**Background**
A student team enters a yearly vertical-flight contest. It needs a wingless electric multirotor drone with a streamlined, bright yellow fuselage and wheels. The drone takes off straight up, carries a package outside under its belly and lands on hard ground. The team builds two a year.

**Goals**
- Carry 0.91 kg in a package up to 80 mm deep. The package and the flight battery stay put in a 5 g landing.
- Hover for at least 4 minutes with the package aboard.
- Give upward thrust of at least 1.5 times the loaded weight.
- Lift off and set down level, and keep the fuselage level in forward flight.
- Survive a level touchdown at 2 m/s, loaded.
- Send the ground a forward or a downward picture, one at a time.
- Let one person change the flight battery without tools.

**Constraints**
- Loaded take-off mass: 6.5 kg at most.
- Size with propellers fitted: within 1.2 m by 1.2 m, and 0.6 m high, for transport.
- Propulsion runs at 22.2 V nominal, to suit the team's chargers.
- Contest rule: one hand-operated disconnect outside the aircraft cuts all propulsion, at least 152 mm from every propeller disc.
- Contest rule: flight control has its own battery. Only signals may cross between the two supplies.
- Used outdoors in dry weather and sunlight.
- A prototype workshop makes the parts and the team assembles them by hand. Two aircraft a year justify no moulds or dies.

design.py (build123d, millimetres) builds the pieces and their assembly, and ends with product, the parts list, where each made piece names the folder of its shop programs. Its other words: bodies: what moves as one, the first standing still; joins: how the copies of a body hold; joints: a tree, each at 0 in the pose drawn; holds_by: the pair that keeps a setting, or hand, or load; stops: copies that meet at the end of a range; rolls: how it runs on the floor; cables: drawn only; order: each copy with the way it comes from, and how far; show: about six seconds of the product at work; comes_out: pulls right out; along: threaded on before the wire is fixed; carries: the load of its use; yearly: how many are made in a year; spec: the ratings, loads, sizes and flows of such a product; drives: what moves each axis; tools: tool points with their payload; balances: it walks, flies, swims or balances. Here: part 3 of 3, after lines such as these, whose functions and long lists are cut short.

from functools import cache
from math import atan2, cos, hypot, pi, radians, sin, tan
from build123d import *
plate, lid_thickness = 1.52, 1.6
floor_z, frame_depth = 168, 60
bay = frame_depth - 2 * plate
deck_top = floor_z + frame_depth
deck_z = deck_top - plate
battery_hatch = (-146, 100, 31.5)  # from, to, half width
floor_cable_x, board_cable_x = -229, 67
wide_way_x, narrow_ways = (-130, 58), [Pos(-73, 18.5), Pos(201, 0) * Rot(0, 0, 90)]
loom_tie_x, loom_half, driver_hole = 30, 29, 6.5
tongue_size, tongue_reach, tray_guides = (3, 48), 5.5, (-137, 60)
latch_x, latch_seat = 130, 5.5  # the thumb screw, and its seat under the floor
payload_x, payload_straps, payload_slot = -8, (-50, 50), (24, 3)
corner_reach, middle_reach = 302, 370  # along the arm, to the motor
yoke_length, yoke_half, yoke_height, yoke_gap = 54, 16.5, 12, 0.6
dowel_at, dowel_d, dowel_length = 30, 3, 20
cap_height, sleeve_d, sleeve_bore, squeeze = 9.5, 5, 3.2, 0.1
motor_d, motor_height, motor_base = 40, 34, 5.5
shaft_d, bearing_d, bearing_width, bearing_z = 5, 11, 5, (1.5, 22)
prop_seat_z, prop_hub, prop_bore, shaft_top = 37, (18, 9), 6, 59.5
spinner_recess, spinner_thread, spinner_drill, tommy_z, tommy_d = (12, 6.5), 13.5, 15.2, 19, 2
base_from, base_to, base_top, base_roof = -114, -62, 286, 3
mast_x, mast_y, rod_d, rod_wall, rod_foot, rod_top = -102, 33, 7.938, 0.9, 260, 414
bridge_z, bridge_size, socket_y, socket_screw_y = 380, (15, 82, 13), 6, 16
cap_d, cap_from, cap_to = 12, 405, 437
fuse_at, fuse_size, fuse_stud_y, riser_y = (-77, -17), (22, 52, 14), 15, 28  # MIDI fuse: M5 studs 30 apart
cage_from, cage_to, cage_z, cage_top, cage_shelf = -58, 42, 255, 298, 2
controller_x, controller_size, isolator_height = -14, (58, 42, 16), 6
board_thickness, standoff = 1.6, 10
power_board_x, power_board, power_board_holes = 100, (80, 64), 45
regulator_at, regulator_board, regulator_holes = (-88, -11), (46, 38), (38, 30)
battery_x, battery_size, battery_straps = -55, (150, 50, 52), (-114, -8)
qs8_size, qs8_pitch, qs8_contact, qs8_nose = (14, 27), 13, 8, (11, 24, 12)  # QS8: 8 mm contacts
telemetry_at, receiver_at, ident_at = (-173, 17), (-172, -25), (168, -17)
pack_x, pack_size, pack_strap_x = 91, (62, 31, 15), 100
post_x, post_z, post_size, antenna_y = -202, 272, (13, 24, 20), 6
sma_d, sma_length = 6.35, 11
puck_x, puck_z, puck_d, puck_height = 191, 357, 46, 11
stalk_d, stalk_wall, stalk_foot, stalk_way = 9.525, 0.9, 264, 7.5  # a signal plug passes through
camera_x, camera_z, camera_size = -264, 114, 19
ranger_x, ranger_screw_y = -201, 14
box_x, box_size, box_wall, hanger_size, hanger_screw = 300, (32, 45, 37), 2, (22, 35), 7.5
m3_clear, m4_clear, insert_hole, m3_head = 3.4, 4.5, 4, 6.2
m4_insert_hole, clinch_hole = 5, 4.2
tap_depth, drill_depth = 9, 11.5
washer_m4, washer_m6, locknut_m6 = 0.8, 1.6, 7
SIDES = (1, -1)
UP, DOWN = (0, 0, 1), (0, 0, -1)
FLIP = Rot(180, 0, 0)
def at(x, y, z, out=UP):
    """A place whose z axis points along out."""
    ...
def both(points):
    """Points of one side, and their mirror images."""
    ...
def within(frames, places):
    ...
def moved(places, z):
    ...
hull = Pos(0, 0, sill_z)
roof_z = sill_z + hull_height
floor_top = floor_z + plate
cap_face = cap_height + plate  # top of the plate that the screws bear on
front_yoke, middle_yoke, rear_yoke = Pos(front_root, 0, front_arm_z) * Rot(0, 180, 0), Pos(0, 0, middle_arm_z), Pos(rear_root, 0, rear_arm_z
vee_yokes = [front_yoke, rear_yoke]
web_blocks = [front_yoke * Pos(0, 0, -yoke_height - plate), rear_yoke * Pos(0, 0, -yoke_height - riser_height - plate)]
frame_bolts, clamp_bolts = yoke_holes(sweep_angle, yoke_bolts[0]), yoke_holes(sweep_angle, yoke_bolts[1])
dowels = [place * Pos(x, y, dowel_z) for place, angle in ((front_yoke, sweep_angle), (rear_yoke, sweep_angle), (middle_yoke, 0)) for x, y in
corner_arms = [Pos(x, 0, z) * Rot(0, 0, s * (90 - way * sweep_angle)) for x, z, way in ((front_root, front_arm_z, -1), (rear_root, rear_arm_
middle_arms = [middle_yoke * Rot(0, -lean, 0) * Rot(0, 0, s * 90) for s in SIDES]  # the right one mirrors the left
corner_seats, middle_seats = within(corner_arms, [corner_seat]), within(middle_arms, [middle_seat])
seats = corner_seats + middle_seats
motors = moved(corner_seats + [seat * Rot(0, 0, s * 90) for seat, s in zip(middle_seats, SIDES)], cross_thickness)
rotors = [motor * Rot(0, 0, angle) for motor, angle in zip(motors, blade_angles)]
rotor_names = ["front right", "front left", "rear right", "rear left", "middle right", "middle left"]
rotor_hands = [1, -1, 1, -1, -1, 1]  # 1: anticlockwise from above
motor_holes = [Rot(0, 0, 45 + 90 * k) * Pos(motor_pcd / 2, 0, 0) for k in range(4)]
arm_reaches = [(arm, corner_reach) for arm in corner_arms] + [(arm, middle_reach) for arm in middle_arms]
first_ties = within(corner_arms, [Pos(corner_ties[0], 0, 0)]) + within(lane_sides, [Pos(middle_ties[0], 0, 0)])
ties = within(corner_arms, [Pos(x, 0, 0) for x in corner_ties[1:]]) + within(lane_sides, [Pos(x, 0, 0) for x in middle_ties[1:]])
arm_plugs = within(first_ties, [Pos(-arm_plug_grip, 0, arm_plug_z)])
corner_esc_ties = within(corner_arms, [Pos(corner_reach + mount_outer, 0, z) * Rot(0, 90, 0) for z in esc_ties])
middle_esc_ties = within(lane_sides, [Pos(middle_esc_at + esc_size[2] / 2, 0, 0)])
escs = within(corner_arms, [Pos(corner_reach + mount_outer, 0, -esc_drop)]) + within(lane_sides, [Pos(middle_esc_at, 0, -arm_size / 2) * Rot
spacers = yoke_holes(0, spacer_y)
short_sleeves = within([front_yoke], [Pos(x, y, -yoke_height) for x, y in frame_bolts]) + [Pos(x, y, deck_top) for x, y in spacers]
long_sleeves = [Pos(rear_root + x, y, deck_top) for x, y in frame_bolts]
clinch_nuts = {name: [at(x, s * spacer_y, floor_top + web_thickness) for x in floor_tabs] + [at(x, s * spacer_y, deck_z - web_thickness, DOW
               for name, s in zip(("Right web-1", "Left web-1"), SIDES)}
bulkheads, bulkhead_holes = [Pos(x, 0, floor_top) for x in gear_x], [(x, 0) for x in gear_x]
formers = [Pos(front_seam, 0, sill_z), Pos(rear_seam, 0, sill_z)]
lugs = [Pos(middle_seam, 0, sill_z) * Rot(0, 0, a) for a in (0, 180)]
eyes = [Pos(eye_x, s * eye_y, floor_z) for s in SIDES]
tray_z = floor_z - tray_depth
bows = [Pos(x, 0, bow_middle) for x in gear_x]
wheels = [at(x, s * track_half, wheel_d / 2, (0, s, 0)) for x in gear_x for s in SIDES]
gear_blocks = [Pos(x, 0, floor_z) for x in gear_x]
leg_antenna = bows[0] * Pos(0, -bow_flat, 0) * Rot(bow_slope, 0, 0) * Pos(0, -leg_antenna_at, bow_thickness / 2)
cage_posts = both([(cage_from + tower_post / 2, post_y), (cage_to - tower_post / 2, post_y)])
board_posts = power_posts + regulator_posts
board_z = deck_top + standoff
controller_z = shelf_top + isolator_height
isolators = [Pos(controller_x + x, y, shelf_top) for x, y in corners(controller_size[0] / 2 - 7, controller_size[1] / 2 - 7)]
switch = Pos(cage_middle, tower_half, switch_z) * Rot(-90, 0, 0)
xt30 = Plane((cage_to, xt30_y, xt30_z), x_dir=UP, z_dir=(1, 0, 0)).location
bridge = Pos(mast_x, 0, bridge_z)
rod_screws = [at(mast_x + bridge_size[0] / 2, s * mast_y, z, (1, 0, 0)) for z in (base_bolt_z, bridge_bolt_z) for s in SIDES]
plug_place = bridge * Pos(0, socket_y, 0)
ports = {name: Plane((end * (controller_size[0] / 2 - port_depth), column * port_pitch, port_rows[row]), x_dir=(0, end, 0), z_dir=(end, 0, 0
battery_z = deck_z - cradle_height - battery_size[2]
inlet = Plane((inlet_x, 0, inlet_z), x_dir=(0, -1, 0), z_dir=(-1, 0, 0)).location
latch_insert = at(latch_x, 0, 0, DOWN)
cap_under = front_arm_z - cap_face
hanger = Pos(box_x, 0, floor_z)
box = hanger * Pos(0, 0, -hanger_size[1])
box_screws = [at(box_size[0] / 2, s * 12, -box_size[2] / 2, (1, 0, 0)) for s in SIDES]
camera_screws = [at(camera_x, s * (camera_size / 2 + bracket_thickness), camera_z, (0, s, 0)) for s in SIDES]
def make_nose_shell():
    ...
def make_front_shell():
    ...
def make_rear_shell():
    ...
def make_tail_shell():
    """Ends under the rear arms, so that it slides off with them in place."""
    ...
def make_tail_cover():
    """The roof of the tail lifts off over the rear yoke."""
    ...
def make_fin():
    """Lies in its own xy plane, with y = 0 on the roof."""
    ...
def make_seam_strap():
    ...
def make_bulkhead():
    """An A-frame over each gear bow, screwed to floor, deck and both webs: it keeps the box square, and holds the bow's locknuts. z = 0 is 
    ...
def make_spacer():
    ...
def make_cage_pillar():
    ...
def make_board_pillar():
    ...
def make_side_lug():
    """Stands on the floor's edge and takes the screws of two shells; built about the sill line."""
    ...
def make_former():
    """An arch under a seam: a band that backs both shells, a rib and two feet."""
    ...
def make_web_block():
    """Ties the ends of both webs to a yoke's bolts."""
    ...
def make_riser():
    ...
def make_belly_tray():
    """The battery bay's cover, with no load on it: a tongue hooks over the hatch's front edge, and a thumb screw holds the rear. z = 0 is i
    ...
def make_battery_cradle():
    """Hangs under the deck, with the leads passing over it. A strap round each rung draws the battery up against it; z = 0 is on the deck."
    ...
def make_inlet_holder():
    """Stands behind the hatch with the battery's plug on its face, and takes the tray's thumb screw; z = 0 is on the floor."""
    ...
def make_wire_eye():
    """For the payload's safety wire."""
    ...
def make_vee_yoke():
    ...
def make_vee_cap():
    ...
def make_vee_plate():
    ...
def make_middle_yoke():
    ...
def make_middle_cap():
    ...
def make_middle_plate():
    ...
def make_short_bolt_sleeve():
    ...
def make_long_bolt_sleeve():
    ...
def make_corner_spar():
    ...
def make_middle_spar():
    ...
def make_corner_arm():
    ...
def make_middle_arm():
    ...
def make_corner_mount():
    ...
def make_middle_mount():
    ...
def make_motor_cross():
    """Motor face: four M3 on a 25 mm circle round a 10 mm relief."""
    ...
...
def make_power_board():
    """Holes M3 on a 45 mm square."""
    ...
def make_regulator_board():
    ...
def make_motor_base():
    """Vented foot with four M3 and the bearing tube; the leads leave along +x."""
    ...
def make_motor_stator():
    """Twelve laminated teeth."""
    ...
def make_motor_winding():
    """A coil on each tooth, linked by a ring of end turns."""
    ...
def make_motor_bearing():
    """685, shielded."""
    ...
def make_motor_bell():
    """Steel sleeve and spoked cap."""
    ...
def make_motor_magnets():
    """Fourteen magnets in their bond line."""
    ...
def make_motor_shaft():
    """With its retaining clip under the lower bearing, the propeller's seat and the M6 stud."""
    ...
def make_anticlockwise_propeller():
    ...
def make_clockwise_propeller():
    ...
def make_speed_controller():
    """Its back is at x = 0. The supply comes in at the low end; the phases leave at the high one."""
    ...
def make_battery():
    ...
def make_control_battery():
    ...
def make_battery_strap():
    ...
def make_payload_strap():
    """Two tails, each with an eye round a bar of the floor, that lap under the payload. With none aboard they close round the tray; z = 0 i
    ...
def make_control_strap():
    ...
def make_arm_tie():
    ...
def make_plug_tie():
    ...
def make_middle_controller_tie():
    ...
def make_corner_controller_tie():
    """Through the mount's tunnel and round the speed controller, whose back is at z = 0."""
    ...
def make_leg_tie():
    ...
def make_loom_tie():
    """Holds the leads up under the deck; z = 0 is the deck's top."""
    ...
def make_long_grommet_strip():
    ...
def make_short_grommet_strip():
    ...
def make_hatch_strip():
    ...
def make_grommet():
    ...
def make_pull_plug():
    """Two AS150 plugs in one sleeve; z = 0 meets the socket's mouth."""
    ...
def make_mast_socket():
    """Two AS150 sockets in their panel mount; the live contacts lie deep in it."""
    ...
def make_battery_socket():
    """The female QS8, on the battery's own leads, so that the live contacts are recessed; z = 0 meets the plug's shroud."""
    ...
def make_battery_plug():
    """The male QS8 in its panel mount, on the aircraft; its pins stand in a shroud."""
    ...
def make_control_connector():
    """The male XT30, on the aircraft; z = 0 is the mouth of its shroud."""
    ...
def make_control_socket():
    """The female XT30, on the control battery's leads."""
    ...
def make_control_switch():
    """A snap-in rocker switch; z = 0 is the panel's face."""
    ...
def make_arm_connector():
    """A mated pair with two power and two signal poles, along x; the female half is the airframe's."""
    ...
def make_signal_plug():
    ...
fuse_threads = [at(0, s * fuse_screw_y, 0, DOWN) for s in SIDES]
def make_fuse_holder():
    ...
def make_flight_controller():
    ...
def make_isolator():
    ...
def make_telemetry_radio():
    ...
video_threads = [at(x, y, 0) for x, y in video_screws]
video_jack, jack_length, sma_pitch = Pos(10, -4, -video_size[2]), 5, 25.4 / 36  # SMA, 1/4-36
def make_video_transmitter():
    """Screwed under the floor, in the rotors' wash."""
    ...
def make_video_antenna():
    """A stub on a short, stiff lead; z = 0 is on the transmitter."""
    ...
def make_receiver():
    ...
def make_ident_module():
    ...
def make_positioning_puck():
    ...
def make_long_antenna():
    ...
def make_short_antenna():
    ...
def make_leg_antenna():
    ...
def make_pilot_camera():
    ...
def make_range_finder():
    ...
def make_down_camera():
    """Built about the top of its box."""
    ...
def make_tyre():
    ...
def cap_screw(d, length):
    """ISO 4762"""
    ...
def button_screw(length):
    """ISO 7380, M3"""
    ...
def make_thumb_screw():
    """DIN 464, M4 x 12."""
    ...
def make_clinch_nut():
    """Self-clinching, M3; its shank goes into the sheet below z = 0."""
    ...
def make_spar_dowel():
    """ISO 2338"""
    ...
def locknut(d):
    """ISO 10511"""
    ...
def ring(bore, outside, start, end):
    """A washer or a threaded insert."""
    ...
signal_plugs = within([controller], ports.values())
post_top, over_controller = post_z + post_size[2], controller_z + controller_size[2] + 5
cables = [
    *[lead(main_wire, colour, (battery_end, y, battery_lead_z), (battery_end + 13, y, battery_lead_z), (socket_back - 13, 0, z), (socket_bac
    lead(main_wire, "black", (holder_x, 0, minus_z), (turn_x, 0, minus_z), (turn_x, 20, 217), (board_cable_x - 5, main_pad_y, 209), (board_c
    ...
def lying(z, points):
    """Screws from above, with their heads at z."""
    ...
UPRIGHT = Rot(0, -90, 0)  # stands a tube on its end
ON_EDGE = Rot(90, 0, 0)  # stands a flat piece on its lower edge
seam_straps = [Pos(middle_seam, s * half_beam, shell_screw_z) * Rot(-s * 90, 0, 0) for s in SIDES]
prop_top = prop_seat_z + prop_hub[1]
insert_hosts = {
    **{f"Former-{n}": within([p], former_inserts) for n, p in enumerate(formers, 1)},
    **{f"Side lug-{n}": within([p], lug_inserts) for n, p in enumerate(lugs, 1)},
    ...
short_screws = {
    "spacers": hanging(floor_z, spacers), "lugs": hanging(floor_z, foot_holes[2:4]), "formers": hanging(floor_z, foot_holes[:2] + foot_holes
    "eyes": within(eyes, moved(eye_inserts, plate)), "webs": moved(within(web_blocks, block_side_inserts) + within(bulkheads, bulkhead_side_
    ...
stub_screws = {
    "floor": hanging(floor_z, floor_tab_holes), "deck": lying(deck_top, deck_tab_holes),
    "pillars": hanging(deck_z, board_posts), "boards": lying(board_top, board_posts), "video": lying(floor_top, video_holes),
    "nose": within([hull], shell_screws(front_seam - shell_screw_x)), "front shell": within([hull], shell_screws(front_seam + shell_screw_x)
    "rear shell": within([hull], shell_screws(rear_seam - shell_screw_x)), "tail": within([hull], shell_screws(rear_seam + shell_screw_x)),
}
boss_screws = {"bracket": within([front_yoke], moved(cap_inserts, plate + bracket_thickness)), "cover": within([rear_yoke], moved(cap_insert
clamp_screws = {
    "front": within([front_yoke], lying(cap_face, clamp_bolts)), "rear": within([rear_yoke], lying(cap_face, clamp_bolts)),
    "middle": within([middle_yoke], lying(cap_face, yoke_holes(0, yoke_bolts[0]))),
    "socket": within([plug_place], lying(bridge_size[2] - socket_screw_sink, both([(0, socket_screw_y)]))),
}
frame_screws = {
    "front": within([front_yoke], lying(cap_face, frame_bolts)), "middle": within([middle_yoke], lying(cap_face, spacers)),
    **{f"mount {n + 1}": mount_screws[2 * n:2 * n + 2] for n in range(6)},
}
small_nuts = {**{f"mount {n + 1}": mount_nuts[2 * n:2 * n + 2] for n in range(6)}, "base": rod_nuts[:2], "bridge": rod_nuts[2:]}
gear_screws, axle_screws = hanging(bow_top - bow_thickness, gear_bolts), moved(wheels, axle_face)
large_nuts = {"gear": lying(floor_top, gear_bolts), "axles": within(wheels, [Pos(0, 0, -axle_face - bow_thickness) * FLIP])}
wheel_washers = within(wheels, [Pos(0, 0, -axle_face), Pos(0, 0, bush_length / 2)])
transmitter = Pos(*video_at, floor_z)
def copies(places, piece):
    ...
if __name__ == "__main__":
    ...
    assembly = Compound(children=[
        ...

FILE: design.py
        *copies(clinch_nuts, make_clinch_nut()),  # Clinch nut
        *copies(bulkheads, make_bulkhead()),  # Bulkhead
        Pos(sum(battery_hatch[:2]) / 2, 0, floor_z) * make_hatch_strip(),  # Hatch strip-1
        *copies([Pos(floor_cable_x, 0, floor_z), *[Pos(x, 0, deck_z) for x in wide_way_x]], make_long_grommet_strip()),  # Long grommet strip
        *copies(moved(narrow_ways, deck_z), make_short_grommet_strip()),  # Short grommet strip
        hanger * make_grommet(),  # Grommet-1
        Pos(loom_tie_x, 0, deck_top) * make_loom_tie(),  # Loom tie-1
        *copies(lying(floor_top, spacers), make_spacer()),  # Spacer
        *copies(web_blocks, make_web_block()),  # Web block
        *copies(formers, make_former()),  # Former
        *copies(lugs, make_side_lug()),  # Side lug
        hull * make_nose_shell(),  # Nose shell-1
        hull * make_front_shell(),  # Front shell-1
        hull * make_rear_shell(),  # Rear shell-1
        hull * make_tail_shell(),  # Tail shell-1
        hull * make_tail_cover(),  # Tail cover-1
        Pos(0, 0, roof_z) * ON_EDGE * make_fin(),  # Fin-1
        *copies(seam_straps, make_seam_strap()),  # Seam strap
        Pos(0, 0, tray_z) * make_belly_tray(),  # Belly tray-1
        at(latch_x, 0, floor_z - latch_seat, DOWN) * make_thumb_screw(),  # Thumb screw-1
        *copies([Pos(payload_x + x, 0, floor_z) for x in payload_straps], make_payload_strap()),  # Payload strap
        *copies(eyes, make_wire_eye()),  # Wire eye
        *copies(vee_yokes, make_vee_yoke()),  # Vee yoke
        *copies(vee_yokes, make_vee_cap()),  # Vee cap
        rear_yoke * Pos(0, 0, -yoke_height) * make_riser(),  # Riser-1
        middle_yoke * make_middle_yoke(),  # Middle yoke-1
        middle_yoke * make_middle_cap(),  # Middle cap-1
        *copies(moved(vee_yokes, cap_height), make_vee_plate()),  # Vee plate
        middle_yoke * Pos(0, 0, cap_height) * make_middle_plate(),  # Middle plate-1
        *copies(short_sleeves, make_short_bolt_sleeve()),  # Short bolt sleeve
        *copies(long_sleeves, make_long_bolt_sleeve()),  # Long bolt sleeve
        *copies(dowels, make_spar_dowel()),  # Spar dowel
        *copies(corner_arms, make_corner_spar()),  # Corner spar
        middle_yoke * Rot(0, 0, 90) * make_middle_spar(),  # Middle spar-1
        *copies(corner_arms, make_corner_arm()),  # Corner arm
        *copies(middle_arms, make_middle_arm()),  # Middle arm
        *copies(corner_seats, make_corner_mount()),  # Corner mount
        *copies(middle_seats, make_middle_mount()),  # Middle mount
        *copies(seats, make_motor_cross()),  # Motor cross
        *copies(motors, make_motor_base()),  # Motor base
        *copies(motors, make_motor_stator()),  # Motor stator
        *copies(motors, make_motor_winding()),  # Motor winding
        *copies(within(motors, [Pos(0, 0, z) for z in bearing_z]), make_motor_bearing()),  # Motor bearing
        *copies(rotors, make_motor_bell()),  # Motor bell
        *copies(rotors, make_motor_magnets()),  # Motor magnets
        *copies(rotors, make_motor_shaft()),  # Motor shaft
        *copies(moved([r for r, hand in zip(rotors, rotor_hands) if hand > 0], prop_seat_z), make_anticlockwise_propeller()),  # Anticlockwise propeller
        *copies(moved([r for r, hand in zip(rotors, rotor_hands) if hand < 0], prop_seat_z), make_clockwise_propeller()),  # Clockwise propeller
        *copies(moved(rotors, prop_top), ring(6.4, 12, 0, washer_m6)),  # Propeller washer
        *copies(moved(rotors, prop_top + washer_m6), locknut(6)),  # Locknut M6
        *copies(moved(rotors, prop_top + washer_m6 + locknut_m6 - spinner_recess[1]), make_spinner_nut()),  # Spinner nut
        *copies(escs, make_speed_controller()),  # Speed controller
        *copies(ties, make_arm_tie()),  # Arm tie
        *copies(arm_plugs, make_arm_connector()),  # Arm connector
        *copies(first_ties, make_plug_tie()),  # Plug tie
        *copies(corner_esc_ties, make_corner_controller_tie()),  # Corner controller tie
        *copies(middle_esc_ties, make_middle_controller_tie()),  # Middle controller tie
        *copies(gear_blocks, make_gear_block()),  # Gear block
        *copies(bows, make_gear_bow()),  # Gear bow
        *copies(wheels, make_axle_bush()),  # Axle bush
        *copies(wheels, make_wheel_hub()),  # Wheel hub
        *copies(wheels, make_tyre()),  # Tyre
        Pos(0, 0, deck_top) * make_mast_base(),  # Mast base-1
        *copies([Pos(mast_x, s * mast_y, rod_foot) * UPRIGHT for s in SIDES], make_mast_rod()),  # Mast rod
        bridge * make_mast_bridge(),  # Mast bridge-1
        Pos(mast_x, -mast_y, cap_from) * make_mast_cap(),  # Mast cap-1
        plug_place * make_mast_socket(),  # Mast socket-1
        plug_place * Pos(0, 0, bridge_size[2]) * make_pull_plug(),  # Pull plug-1
        Pos(*fuse_at, base_top) * make_fuse_holder(),  # Fuse holder-1
        *copies(lying(deck_top, cage_posts), make_cage_pillar()),  # Cage pillar
        Pos(0, 0, cage_z) * make_avionics_cage(),  # Avionics cage-1
        Pos(0, 0, cage_top) * make_cage_lid(),  # Cage lid-1
        *copies(isolators, make_isolator()),  # Isolator
        Pos(controller_x, 0, controller_z) * make_flight_controller(),  # Flight controller-1
        *copies(signal_plugs, make_signal_plug()),  # Signal plug
        *copies(lying(deck_top, board_posts), make_board_pillar()),  # Board pillar
        Pos(power_board_x, 0, board_z) * make_power_board(),  # Power board-1
        Pos(*regulator_at, board_z) * make_regulator_board(),  # Regulator board-1
        Pos(battery_x, 0, battery_z) * make_battery(),  # Battery-1
        Pos(0, 0, deck_z) * make_battery_cradle(),  # Battery cradle-1
        *copies([Pos(x, 0, battery_z) for x in battery_straps], make_battery_strap()),  # Battery strap
        Pos(0, 0, floor_top) * make_inlet_holder(),  # Inlet holder-1
        inlet * make_battery_socket(),  # Battery socket-1
        inlet * make_battery_plug(),  # Battery plug-1
        Pos(pack_x, 0, roof_z) * make_control_battery(),  # Control battery-1
        Pos(pack_strap_x, 0, roof_z) * make_control_strap(),  # Control strap-1
        xt30 * make_control_connector(),  # Control connector-1
        xt30 * make_control_socket(),  # Control socket-1
        switch * make_control_switch(),  # Control switch-1
        transmitter * make_video_transmitter(),  # Video transmitter-1
        transmitter * video_jack * make_video_antenna(),  # Video antenna-1
        Pos(*telemetry_at, deck_top) * make_telemetry_radio(),  # Telemetry radio-1
        Pos(*receiver_at, deck_top) * make_receiver(),  # Receiver-1
        Pos(*ident_at, deck_top) * make_ident_module(),  # Ident module-1
        Pos(post_x, 0, post_z) * make_antenna_post(),  # Antenna post-1
        Pos(post_x, antenna_y, post_top) * make_long_antenna(),  # Long antenna-1
        Pos(post_x, -antenna_y, post_top) * make_short_antenna(),  # Short antenna-1
        leg_antenna * make_leg_antenna(),  # Leg antenna-1
        leg_antenna * Pos(0, 3, 0) * Rot(0, 0, 90) * make_leg_tie(),  # Leg tie-1
        Pos(puck_x, 0, stalk_foot) * UPRIGHT * make_stalk(),  # Stalk-1
        Pos(puck_x, 0, puck_z) * make_puck_seat(),  # Puck seat-1
        Pos(puck_x, 0, puck_z) * make_positioning_puck(),  # Positioning puck-1
        Pos(0, 0, cap_under) * make_camera_bracket(),  # Camera bracket-1
        Pos(camera_x, 0, camera_z) * make_pilot_camera(),  # Pilot camera-1

        Pos(ranger_x, 0, floor_z) * make_range_finder(),  # Range finder-1
        hanger * make_box_hanger(),  # Box hanger-1
        box * make_camera_box(),  # Camera box-1
        box * make_down_camera(),  # Down camera-1
        *copies(insert_hosts, ring(3, insert_hole, -6, 0)),  # Insert M3
        Pos(0, 0, floor_top) * latch_insert * ring(4, m4_insert_hole, -6, 0),  # Insert M4-1
        *copies(camera_screws, cap_screw(2, 8)),  # Screw M2x8
        *copies(stub_screws, button_screw(6)),  # Screw M3x6
        *copies(short_screws, button_screw(8)),  # Screw M3x8
        *copies(boss_screws, button_screw(12)),  # Screw M3x12
        *copies(clamp_screws, cap_screw(3, 16)),  # Screw M3x16
        *copies(rod_screws, button_screw(20)),  # Screw M3x20
        *copies(frame_screws, cap_screw(3, 30)),  # Screw M3x30
        *copies(within([rear_yoke], lying(cap_face, frame_bolts)), cap_screw(3, 40)),  # Screw M3x40
        *copies(lying(cage_top + lid_thickness, cage_posts), cap_screw(3, 50)),  # Screw M3x50
        *copies(gear_screws, cap_screw(4, 25)),  # Screw M4x25
        *copies(axle_screws, cap_screw(4, 40)),  # Screw M4x40
        *copies(small_nuts, locknut(3)),  # Locknut M3
        *copies(large_nuts, locknut(4)),  # Locknut M4
        *copies(wheel_washers, ring(4.3, 9, 0, washer_m4)),  # Wheel washer
    ])


# ---------------------------------------------------------------- the product
def way(place, axis=(0, 0, 1)):
    return [round(c, 6) for c in (place * Pos(axis)).position - place.position]


def names(piece, count, first=1):
    return [f"{piece}-{n}" for n in range(first, first + count)]


def put(what, direction=None, travel=40, **more):
    return {"put": [what] if isinstance(what, str) else what, **({"from": list(direction), "travel": travel} if direction else {}), **more}


def drive(piece, places, only=None, travel=None):
    """Steps that put in screws, nuts or inserts along their own axes; only picks one group of a table."""
    first = 1
    if only:
        first += sum(len(places[key]) for key in list(places)[:list(places).index(only)])
        places = places[only]
    steps = {}
    for name, place in zip(names(piece, len(places), first), places):
        steps.setdefault(tuple(way(place)), []).append(name)
    return [put(group, direction, travel or int(piece.partition("x")[2] or 8) + 2) for direction, group in steps.items()]


def m3x8(job):
    return drive("Screw M3x8", short_screws, job)


def m3x6(job):
    return drive("Screw M3x6", stub_screws, job)


def group(name, *steps):
    return {"group": name, "steps": list(steps)}


def motor_fixed(n):
    return [f"Motor base-{n}", f"Motor stator-{n}", f"Motor winding-{n}", *names("Motor bearing", 2, 2 * n - 1)]


def motor_turning(n):
    return [f"Motor bell-{n}", f"Motor magnets-{n}", f"Motor shaft-{n}"]


propellers = [f"{'Anticlockwise' if hand > 0 else 'Clockwise'} propeller-{rotor_hands[:n].count(hand)}" for n, hand in enumerate(rotor_hands, 1)]
sleeves, mounts = names("Corner arm", 4) + names("Middle arm", 2), names("Corner mount", 4) + names("Middle mount", 2)
wheel_names = ["front right wheel", "front left wheel", "rear right wheel", "rear left wheel"]
AFT, AHEAD = (1, 0, 0), (-1, 0, 0)
controller_ties = [names("Corner controller tie", 2, 2 * n + 1) for n in range(4)] + [[name] for name in names("Middle controller tie", 2)]
yoke_sleeves = {"Vee yoke-1": names("Short bolt sleeve", 4), "Middle yoke-1": names("Short bolt sleeve", 4, 5), "Vee yoke-2": names("Long bolt sleeve", 4)}


def arm_steps(n):
    """Sleeve, mount, motor, speed controller and plug go onto the spar of arm n."""
    out, up = way(arm_reaches[n - 1][0], AFT), way(seats[n - 1])
    return [put(sleeves[n - 1], out, middle_reach), put("@" + mounts[n - 1], out), *drive("Screw M3x30", frame_screws, f"mount {n}"), *drive("Locknut M3", small_nuts, f"mount {n}"),
            put(f"@drive {n}", up), *m3x8(f"cross {n}"), put(f"Speed controller-{n}", way(escs[n - 1], AFT)), put(f"Arm connector-{n}", way(arm_plugs[n - 1], DOWN)),
            put([*controller_ties[n - 1], f"Plug tie-{n}", *names("Arm tie", 2, 2 * n - 1)], in_place="tied")]


def clamp_steps(job, yoke, first_dowel, arms, cap, cover, up):
    """On the bench, grooves upward: sleeves and dowels pilot the arms and the cap, and four screws make the whole one piece."""
    return [put("@" + yoke), put(yoke_sleeves[yoke], up), put(names("Spar dowel", 2, first_dowel), up), *[put("@" + arm, up, 60) for arm in arms],
            put(cap, up), put(cover, up), *drive("Screw M3x16", clamp_screws, job)]


order = [
    *[group(host, put(host), *drive("Insert M3", insert_hosts, host)) for host in insert_hosts],
    *[group(f"drive {n}", put(motor_fixed(n) + motor_turning(n)), put(f"Motor cross-{n}", way(motor, DOWN)), *m3x8(f"motor {n}")) for n, motor in enumerate(motors, 1)],
    *[group(f"arm {n}", put(f"Corner spar-{n}"), *arm_steps(n)) for n in range(1, 5)],
    group("middle arms", put("Middle spar-1"), *arm_steps(5), *arm_steps(6)),
    group("front pair", *clamp_steps("front", "Vee yoke-1", 1, ["arm 1", "arm 2"], "@Vee cap-1", "Vee plate-1", DOWN)),
    group("rear pair", *clamp_steps("rear", "Vee yoke-2", 3, ["arm 3", "arm 4"], "@Vee cap-2", "Vee plate-2", UP), put("Riser-1", DOWN)),
    group("middle pair", *clamp_steps("middle", "Middle yoke-1", 5, ["middle arms"], "Middle cap-1", "Middle plate-1", UP)),
    *[group(name, put(f"Wheel hub-{n}"), put(f"Tyre-{n}", way(wheel))) for n, (name, wheel) in enumerate(zip(wheel_names, wheels), 1)],
    *[group(f"gear {n}", put(f"Gear bow-{n}"), put(f"Gear block-{n}", UP)) for n in (1, 2)],
    *[group(f"bulkhead {n}", put(f"@Bulkhead-{n}"), put(names("Locknut M4", 2, 2 * n - 1), DOWN, 10)) for n in (1, 2)],
    *[group(web, put(web), *drive("Clinch nut", clinch_nuts, web, 6)) for web in clinch_nuts],
    group("webs", put("@Right web-1"), *[put(piece, (0, -1, 0)) for piece in ("@Web block-1", "@Web block-2", "@bulkhead 1", "@bulkhead 2", "@Left web-1")], *m3x8("webs")),
    group("inlet", put("@Inlet holder-1"), put("Insert M4-1", DOWN, 10), put("Battery plug-1", AHEAD), *m3x8("inlet")),
    group("bridge", put("Mast bridge-1"), put("Mast socket-1", DOWN), *drive("Screw M3x16", clamp_screws, "socket")),
    group("mast", put("@Mast base-1"), put(names("Mast rod", 2), UP), put("@bridge", UP), *drive("Screw M3x20", rod_screws), *drive("Locknut M3", small_nuts, "base"),
          *drive("Locknut M3", small_nuts, "bridge"), put("Mast cap-1", UP), put("Fuse holder-1", UP), *m3x8("fuse")),
    group("deck", put("Deck-1"), put([*names("Long grommet strip", 2, 2), *names("Short grommet strip", 2)], UP), put("Loom tie-1", in_place="tied"),
          put(names("Board pillar", 8), UP), *m3x6("pillars"), put("@Battery cradle-1", DOWN), *m3x8("cradle"), put(["Power board-1", "Regulator board-1"], UP),
          *m3x6("boards"), put("@mast", UP), put(names("Cage pillar", 4), UP), *m3x8("towers"), put(["Telemetry radio-1", "Receiver-1", "Ident module-1"], UP)),
    group("cage", put("Avionics cage-1"), put(names("Isolator", 4), UP, 50), put("Flight controller-1", UP, 50), put("Control connector-1", AFT), put("Control switch-1", (0, 1, 0))),
    group("rear shell", put("Rear shell-1"), put("Control battery-1", UP), put("Control strap-1", in_place="threaded")),
    group("tail cover", put("Tail cover-1"), put("Fin-1", UP), put("Stalk-1", UP), put("Puck seat-1", UP), put("Positioning puck-1", UP)),
    group("nose", put("Nose shell-1"), put("Antenna post-1", UP), put("Long antenna-1", UP), put("Short antenna-1", UP)),
    group("pilot camera", put("Camera bracket-1"), put("Pilot camera-1", DOWN), *drive("Screw M2x8", camera_screws)),
    group("rear box", put("@Box hanger-1"), put("Camera box-1", DOWN), *m3x8("box"), put("Down camera-1", DOWN), *m3x8("camera")),
    put("Floor-1"), put(["Long grommet strip-1", "Hatch strip-1", "Grommet-1"], UP), put(names("Spacer", len(spacers)), UP), *m3x8("spacers"),
    put("@Side lug-1", UP), put("@Side lug-2", UP), *m3x8("lugs"), put("@Wire eye-1", DOWN), put("@Wire eye-2", DOWN), *m3x8("eyes"),
    put("Range finder-1", DOWN), *m3x8("ranger"), put("Video transmitter-1", DOWN), *m3x6("video"), put("@inlet", UP), *m3x8("holder"),
    put("@webs", UP, 70), *m3x6("floor"), *m3x8("floor"),
    put("@deck", UP, 60), *m3x6("deck"), *m3x8("deck"),
    put("@Former-1", UP, 110), put("@Former-2", UP, 110), *m3x8("formers"), put("@gear 1", DOWN), put("@gear 2", DOWN), *drive("Screw M4x25", gear_screws),
    *[step for n, wheel in enumerate(wheels, 1) for step in (put(f"Wheel washer-{2 * n - 1}", way(wheel)), put(f"Axle bush-{n}", way(wheel)), put("@" + wheel_names[n - 1], way(wheel)), put(f"Wheel washer-{2 * n}", way(wheel)))],
    *drive("Screw M4x40", axle_screws), *drive("Locknut M4", large_nuts, "axles"),
    put("Leg antenna-1", way(leg_antenna)), put("Leg tie-1", in_place="tied"), put("Video antenna-1", DOWN),
    put("@middle pair", UP, 250), *drive("Screw M3x30", frame_screws, "middle"),
    put("@cage", UP, 90), *drive("Signal plug", signal_plugs, travel=8), put("Cage lid-1", UP), *drive("Screw M3x50", lying(0, cage_posts)),
    put("@front pair", DOWN, 120), *drive("Screw M3x30", frame_screws, "front"), put("@pilot camera", DOWN), *drive("Screw M3x12", boss_screws, "bracket"),
    put("@rear pair", UP, 60), *drive("Screw M3x40", lying(0, frame_bolts)),
    # These steps are also the change of battery, which takes no tool
    put("Battery-1", DOWN, 70), put(names("Battery strap", 2), in_place="threaded"), put("Battery socket-1", path=[[-qs8_nose[2] - 1, 0, 0], [0, 0, -60]]),
    put("Belly tray-1", path=[[tongue_reach + 0.5, 0, 0], [0, 0, -40]]), put("Thumb screw-1", DOWN, 20),
    put(names("Payload strap", 2), in_place="threaded"),
    put("@rear shell", path=[[26, 0, 0], [26, 0, 160]]), *m3x6("rear shell"), put("Control socket-1", AFT, 10),
    put("Tail shell-1", AFT, 160), *m3x6("tail"),
    put("@tail cover", UP, 60), *drive("Screw M3x12", boss_screws, "cover"),
    put("Front shell-1", path=[[-28, 0, 0], [-28, 0, 280]]), *m3x6("front shell"),
    *[put(f"Seam strap-{n}", (0, s, 0), 10) for n, s in enumerate(SIDES, 1)], *m3x8("straps"),
    put("@nose", UP, 130), *m3x6("nose"),
    put("@rear box", DOWN), *m3x8("hanger"),
    *[put(piece, way(rotor), 30) for n, rotor in enumerate(rotors, 1) for piece in (propellers[n - 1], f"Propeller washer-{n}", f"Locknut M6-{n}", f"Spinner nut-{n}")],
    put("Pull plug-1", UP, 20),
]


def made(name, material, finish, **more):
    return {name: {"folder": name.lower().replace(" ", "_"), "material": material, "finish": finish, **more}}


def bought(name, sold_as, finish, material, grams, **more):
    return {name: {"bought": sold_as, "finish": finish, "material": material, "grams": grams, **more}}


def tapped(places, d, depth, pitch=0.5):
    return [{"male": False, "d": d, "pitch": pitch, "from": list(p.position), "to": list((p * Pos(0, 0, -depth)).position)} for p in places]


def pillar_threads(length):
    return tapped([at(0, 0, length), at(0, 0, 0, DOWN)], 3, tap_depth) if length > 2 * drill_depth else tapped([at(0, 0, length)], 3, length)


YELLOW, ORANGE, BLUE, NAVY, GREEN, BLACK = "#f5c400 plastic", "#ff8a14 plastic", "#1f56a8 plastic", "#12203c plastic", "#14602c plastic", "black plastic"
ALUMINIUM, HARD_ALUMINIUM, LAMINATE, ANODISED = "aluminium 6061-T6", "aluminium 7075-T6", "phenolic laminate", "black anodised"
MOTOR = "brushless outrunner motor 40 x 34, 500 rpm/V 22.2 V 450 W"
QS8, XT30 = "QS8 connector pair 150 A", "XT30 connector pair 15 A"
prints = {
    YELLOW: ["Fin", "Mast cap"],
    ORANGE: ["Vee yoke", "Vee cap", "Middle yoke", "Middle cap", "Riser", "Web block", "Former", "Side lug", "Wire eye", "Corner arm", "Corner mount", "Gear block", "Mast base", "Avionics cage",
             "Bulkhead", "Battery cradle", "Inlet holder"],
    BLUE: ["Middle arm", "Middle mount", "Mast bridge"],
    NAVY: ["Box hanger", "Camera box"],
    BLACK: ["Belly tray", "Seam strap", "Antenna post", "Puck seat", "Camera bracket"],
}
pieces = [
    *[made(name, "ASA", colour) for colour, kinds in prints.items() for name in kinds],
    *[made(name, "PA12", "#f5c400 paint") for name in ("Nose shell", "Front shell", "Rear shell", "Tail shell", "Tail cover")],
    *[made(name, HARD_ALUMINIUM, ANODISED) for name in ("Floor", "Deck", "Vee plate", "Middle plate")],
    *[made(f"{side} web", "aluminium 5052-H32", ANODISED) for side in ("Left", "Right")],
    *[made(f"{size} bolt sleeve", ALUMINIUM, "aluminium") for size in ("Short", "Long")],
    made("Cage lid", LAMINATE, BLACK),
    *[made(name, ALUMINIUM, ANODISED) for name in ("Corner spar", "Middle spar", "Mast rod", "Stalk", "Motor cross")],
    *[made(name, ALUMINIUM, "aluminium", threads=pillar_threads(length)) for name, length in (("Spacer", bay), ("Cage pillar", cage_z - deck_top), ("Board pillar", standoff))],
    made("Spinner nut", ALUMINIUM, ANODISED, threads=tapped([at(0, 0, spinner_recess[1], DOWN)], prop_bore, spinner_thread - spinner_recess[1], 1)),
    made("Gear bow", HARD_ALUMINIUM, "aluminium"), made("Wheel hub", "acetal (POM)", NAVY), made("Axle bush", "brass C360", "brass"),
    made("Power board", "FR4", GREEN), made("Regulator board", "FR4", GREEN),
    bought("Motor base", MOTOR, ANODISED, "aluminium", 17, threads=tapped(within(motor_holes, [FLIP]), 3, motor_base)),
    bought("Motor stator", MOTOR, "steel", "steel", 38), bought("Motor winding", MOTOR, "copper", "copper", 20), bought("Motor bearing", MOTOR, "steel", "steel", 2),
    bought("Motor bell", MOTOR, ANODISED, "aluminium", 20), bought("Motor magnets", MOTOR, "nickel", "steel", 15),
    bought("Motor shaft", MOTOR, "steel", "stainless steel", 8, threads=[{"male": True, "d": prop_bore, "pitch": 1, "from": [0, 0, prop_top - 1], "to": [0, 0, shaft_top]}]),
    bought("Anticlockwise propeller", "propeller 12 x 4.5, anticlockwise", "#35353a plastic", "PA6-GF30", 15),
    bought("Clockwise propeller", "propeller 12 x 4.5, clockwise", "#35353a plastic", "PA6-GF30", 15),
    bought("Speed controller", "brushless speed controller 40 A 25.2 V with current limit", BLACK, "FR4", 18),
    bought("Battery", "lithium polymer battery 6S 22.2 V 5 Ah 45C with balance lead", "#30343c plastic", "PVC", 750),
    bought("Control battery", "lithium polymer battery 2S 7.4 V 1.3 Ah with protection and thermistor", "#f0d040 plastic", "PVC", 62),
    bought("Battery strap", "hook-and-loop strap 20 x 250", "black fabric", "fabric", 5), bought("Control strap", "hook-and-loop strap 10 x 150", "red fabric", "fabric", 2),
    bought("Payload strap", "hook-and-loop strap 20 x 400, two tails with sewn eyes", "black fabric", "fabric", 7),
    *[bought(f"{job} tie", "cable tie 3.6 x 150", BLACK, "PA6", 0.5, flexible=True) for job in ("Arm", "Plug", "Corner controller", "Middle controller")],
    bought("Leg tie", "cable tie 3.6 x 100", BLACK, "PA6", 0.4, flexible=True),
    bought("Loom tie", "cable tie 3.6 x 200", BLACK, "PA6", 0.7, flexible=True), bought("Grommet", "grommet 7 x 9 for 1.6 sheet", "black rubber", "rubber", 0.3),
    *[bought(f"{size} strip", f"grommet strip for 1.6 sheet, {length} long", "black rubber", "rubber", length / 100) for size, length in (("Long grommet", 160), ("Short grommet", 80), ("Hatch", 610))],
    bought("Mast socket", "AS150 anti-spark sockets 150 A, two in a panel mount with brass nuts", BLACK, "PA6", 18, threads=tapped(lying(0, both([(0, socket_screw_y)])), 3, 5)),
    bought("Pull plug", "AS150 anti-spark plugs 150 A, two in a sleeve", YELLOW, "PA6", 14),
    bought("Battery socket", QS8, BLACK, "PA6", 22), bought("Battery plug", QS8, BLACK, "PA6", 24),
    bought("Control connector", XT30, YELLOW, "PA6", 1), bought("Control socket", XT30, YELLOW, "PA6", 1),
    bought("Control switch", "snap-in rocker switch 21 x 15, 6 A", BLACK, "PA6", 4),
    bought("Arm connector", "XT60 2+2 connector pair 30 A", BLACK, "PA6", 8), bought("Signal plug", "keyed signal plug 2 A, 1.25 pitch", "white plastic", "PA6", 0.1),
    bought("Fuse holder", "MIDI fuse 125 A 32 V in its holder", BLACK, "PA6", 26, threads=tapped(fuse_threads, 3, 7)),
    bought("Flight controller", "flight controller 5 V 2 W with inertial unit, barometer, two battery inputs and camera switch", "#2a2a2e plastic", "ABS", 42),
    bought("Isolator", "self-adhesive vibration isolator 10 x 6", "blue rubber", "silicone", 0.5),
    bought("Telemetry radio", "telemetry radio 915 MHz, 5 V 1 W", BLACK, "ABS", 18), bought("Receiver", "2.4 GHz receiver 5 V 0.5 W", BLACK, "ABS", 9),
    bought("Video transmitter", "video transmitter 5.8 GHz, 5 V 2 W", ANODISED, "aluminium", 10, threads=[*tapped(video_threads, 3, 5.5), {**tapped([video_jack], sma_d, jack_length, sma_pitch)[0], "male": True}]),
    bought("Video antenna", "stub antenna 5.8 GHz, SMA", BLACK, "ABS", 4, threads=tapped([at(0, 0, 0)], sma_d, jack_length + 1.5, sma_pitch)),
    bought("Ident module", "remote identification module 5 V 0.3 W", "white plastic", "ABS", 9),
    bought("Positioning puck", "satellite receiver with compass 5 V 0.5 W", BLACK, "ABS", 26),
    bought("Long antenna", "hinged whip antenna 915 MHz, SMA", BLACK, "ABS", 14), bought("Short antenna", "hinged whip antenna 2.4 GHz, SMA", BLACK, "ABS", 5),
    bought("Leg antenna", "dipole antenna 2.4 GHz", BLACK, "ABS", 3),
    bought("Pilot camera", "camera 19 x 19, 5 V 1 W", BLACK, "ABS", 14, threads=tapped([at(0, s * camera_size / 2, 0, (0, s, 0)) for s in SIDES], 2, 5, 0.4)),
    bought("Range finder", "laser range finder 5 V 0.7 W", BLACK, "ABS", 22, threads=tapped(lying(0, both([(0, ranger_screw_y)])), 3, 8)),
    bought("Down camera", "downward camera 5 V 1.5 W", "#ff6a10 plastic", "ABS", 40, threads=tapped(moved(box_screws, -box_wall), 3, 8)),
    bought("Tyre", "sponge rubber tyre 45 x 20", "#141c30 rubber", "rubber", 9),
    bought("Thumb screw", "knurled thumb screw DIN 464 M4 x 12", "blackened steel", "steel", 8, threads=[{"male": True, "d": 4, "pitch": 0.7, "from": [0, 0, 0], "to": [0, 0, -12]}]),
    {"Clinch nut": {"bought": "CLINCH M3"}, "Spar dowel": {"bought": f"ISO2338 {dowel_d}x{dowel_length}"}, "Insert M4": {"bought": "INSERT M4x6"}},
    {"Insert M3": {"bought": "INSERT M3x6"}, "Propeller washer": {"bought": "ISO7089 M6"}, "Wheel washer": {"bought": "ISO7089 M4"}},
    {f"Screw M3x{length}": {"bought": f"ISO7380 M3x{length}", "finish": "blackened steel"} for length in (6, 8, 12, 20)},
    {f"Screw {size}": {"bought": f"ISO4762 {size}", "finish": "blackened steel"} for size in ("M2x8", "M3x16", "M3x30", "M3x40", "M3x50", "M4x25")},
    {"Screw M4x40": {"bought": "ISO4762 M4x40"}},
    {f"Locknut {size}": {"bought": f"ISO10511 {size}"} for size in ("M3", "M4", "M6")},
]
taped = [("Telemetry radio-1", "Deck-1"), ("Receiver-1", "Deck-1"), ("Ident module-1", "Deck-1"),
         ("Positioning puck-1", "Puck seat-1"), ("Leg antenna-1", "Gear bow-1"), *zip(names("Speed controller", 6), mounts[:4] + sleeves[4:]),
         *[(pad, other) for pad in names("Isolator", 4) for other in ("Avionics cage-1", "Flight controller-1")]]
bonded = [("Fin-1", "Tail cover-1"), ("Stalk-1", "Tail cover-1"), ("Puck seat-1", "Stalk-1"), ("Antenna post-1", "Nose shell-1"), ("Mast cap-1", "Mast rod-2"),
          ("Long antenna-1", "Antenna post-1"), ("Short antenna-1", "Antenna post-1"), *zip(mounts, names("Corner spar", 4) + 2 * ["Middle spar-1"]),
          ("Control connector-1", "Avionics cage-1"), *[(sleeve, yoke) for yoke in yoke_sleeves for sleeve in yoke_sleeves[yoke]], *[(sleeve, "Riser-1") for sleeve in yoke_sleeves["Vee yoke-2"]]]
rotor_thrust = 18  # newtons at 9,000 rpm


def spin(turns):
    return {f"{name} rotor": hand * 360 * turns for name, hand in zip(rotor_names, rotor_hands)}


product = {
    "name": "Yellow six-rotor contest aircraft",
    "yearly": 2,
    "pieces": {name: entry for table in pieces for name, entry in table.items()},
    "bodies": {
        "airframe": ["Floor-1"],
        **{f"{name} rotor": [*motor_turning(n), propellers[n - 1], f"Propeller washer-{n}", f"Locknut M6-{n}", f"Spinner nut-{n}"] for n, name in enumerate(rotor_names, 1)},
        **{name: [f"Wheel hub-{n}", f"Tyre-{n}"] for n, name in enumerate(wheel_names, 1)},
        "pull plug": ["Pull plug-1"],
    },
    "joins": [
        *[[f"Insert M3-{n}", host, "press"] for n, host in enumerate([h for h in insert_hosts for _ in insert_hosts[h]], 1)],  # knurled, and melted in with an iron
        ["Insert M4-1", "Inlet holder-1", "press"], *[[f"Locknut M4-{n + 1}", f"Bulkhead-{n // 2 + 1}", "press"] for n in range(4)],
        *[[f"Clinch nut-{n}", web, "press"] for n, web in enumerate([w for w in clinch_nuts for _ in clinch_nuts[w]], 1)],
        *[[plug, "Flight controller-1", "press"] for plug in names("Signal plug", len(ports))],
        ["Control switch-1", "Avionics cage-1", "snap"],
        *[[a, b, "glue"] for a, b in bonded],  # epoxy
        *[[a, b, "glue"] for a, b in taped],  # double-sided foam tape
        *[[f"Arm tie-{n + 1}", sleeves[n // 2], "tie"] for n in range(len(ties))],
        *[[f"Plug tie-{n}", other, "tie"] for n, sleeve in enumerate(sleeves, 1) for other in (sleeve, f"Arm connector-{n}")],
        *[[tie, other, "tie"] for n, seat in enumerate(mounts[:4] + sleeves[4:]) for tie in controller_ties[n] for other in (seat, f"Speed controller-{n + 1}")],
        ["Loom tie-1", "Deck-1", "tie"], ["Leg tie-1", "Gear bow-1", "tie"], *[["Control strap-1", other, "tie"] for other in ("Control battery-1", "Rear shell-1")],
        *[[strap, other, "tie"] for strap in names("Battery strap", 2) for other in ("Battery-1", "Battery cradle-1")],
        *[[strap, "Floor-1", "tie"] for strap in names("Payload strap", 2)],
        *[[f"Tyre-{n}", f"Wheel hub-{n}", "snap"] for n in range(1, 5)],  # stretched over a flange into the hub's groove
    ],
    "joints": [
        *[{"name": f"{name} rotor", "type": "hinge", "on": "airframe", "moves": f"{name} rotor", "at": list(motor.position), "axis": way(motor)} for name, motor in zip(rotor_names, motors)],
        *[{"name": name, "type": "hinge", "on": "airframe", "moves": name, "at": list(wheel.position), "axis": [0, 1, 0]} for name, wheel in zip(wheel_names, wheels)],
        {"name": "pull plug", "type": "slide", "on": "airframe", "moves": "pull plug", "at": list(plug_place.position), "axis": UP, "range": [0, 25], "comes_out": True, "holds_by": ["Pull plug-1", "Mast socket-1"]},
    ],
    "stops": [{"joint": "pull plug", "at": 0, "between": ["Pull plug-1", "Mast socket-1"]}],
    "drives": [{"joint": f"{name} rotor", "by": [f"Motor stator-{n}", f"Motor magnets-{n}"], "rated": 0.3, "peak": 0.4, "speed": 9000 * 6} for n, name in enumerate(rotor_names, 1)],  # loaded hover asks 0.22 N m at 6,700 rpm
    "tools": [{"on": "Payload strap-1", "at": [payload_x, 0, tray_z], "payload_kg": 0.91}],
    "balances": True,
    "rolls": {"along": AHEAD, "wheels": [[name, f"Tyre-{n}"] for n, name in enumerate(wheel_names, 1)]},
    "carries": [{"on": names("Payload strap", 2), "newtons": 90}, {"on": ["Battery cradle-1"], "newtons": 74}],  # payload and battery at the legs' peak of 10 g
    "cables": cables,
    "order": order,
    "show": [
        {"move": spin(1), "seconds": 1.5},
        {"move": {**spin(7), "roll": 300}, "seconds": 3, "steady": True},
        {"move": spin(8), "seconds": 1},
        {"move": {"pull plug": 25}, "seconds": 0.7},
    ],
    "spec": {
        "grams": 4200,
        "volts": 22.2,
        # Full thrust on each right-hand arm; the left ones are their mirror images.
        "loads": [{"on": f"Motor cross-{n}", "newtons": rotor_thrust, "way": way(motor), "at": list(motor.position)} for n, motor in enumerate(motors, 1) if n % 2],
    },
}
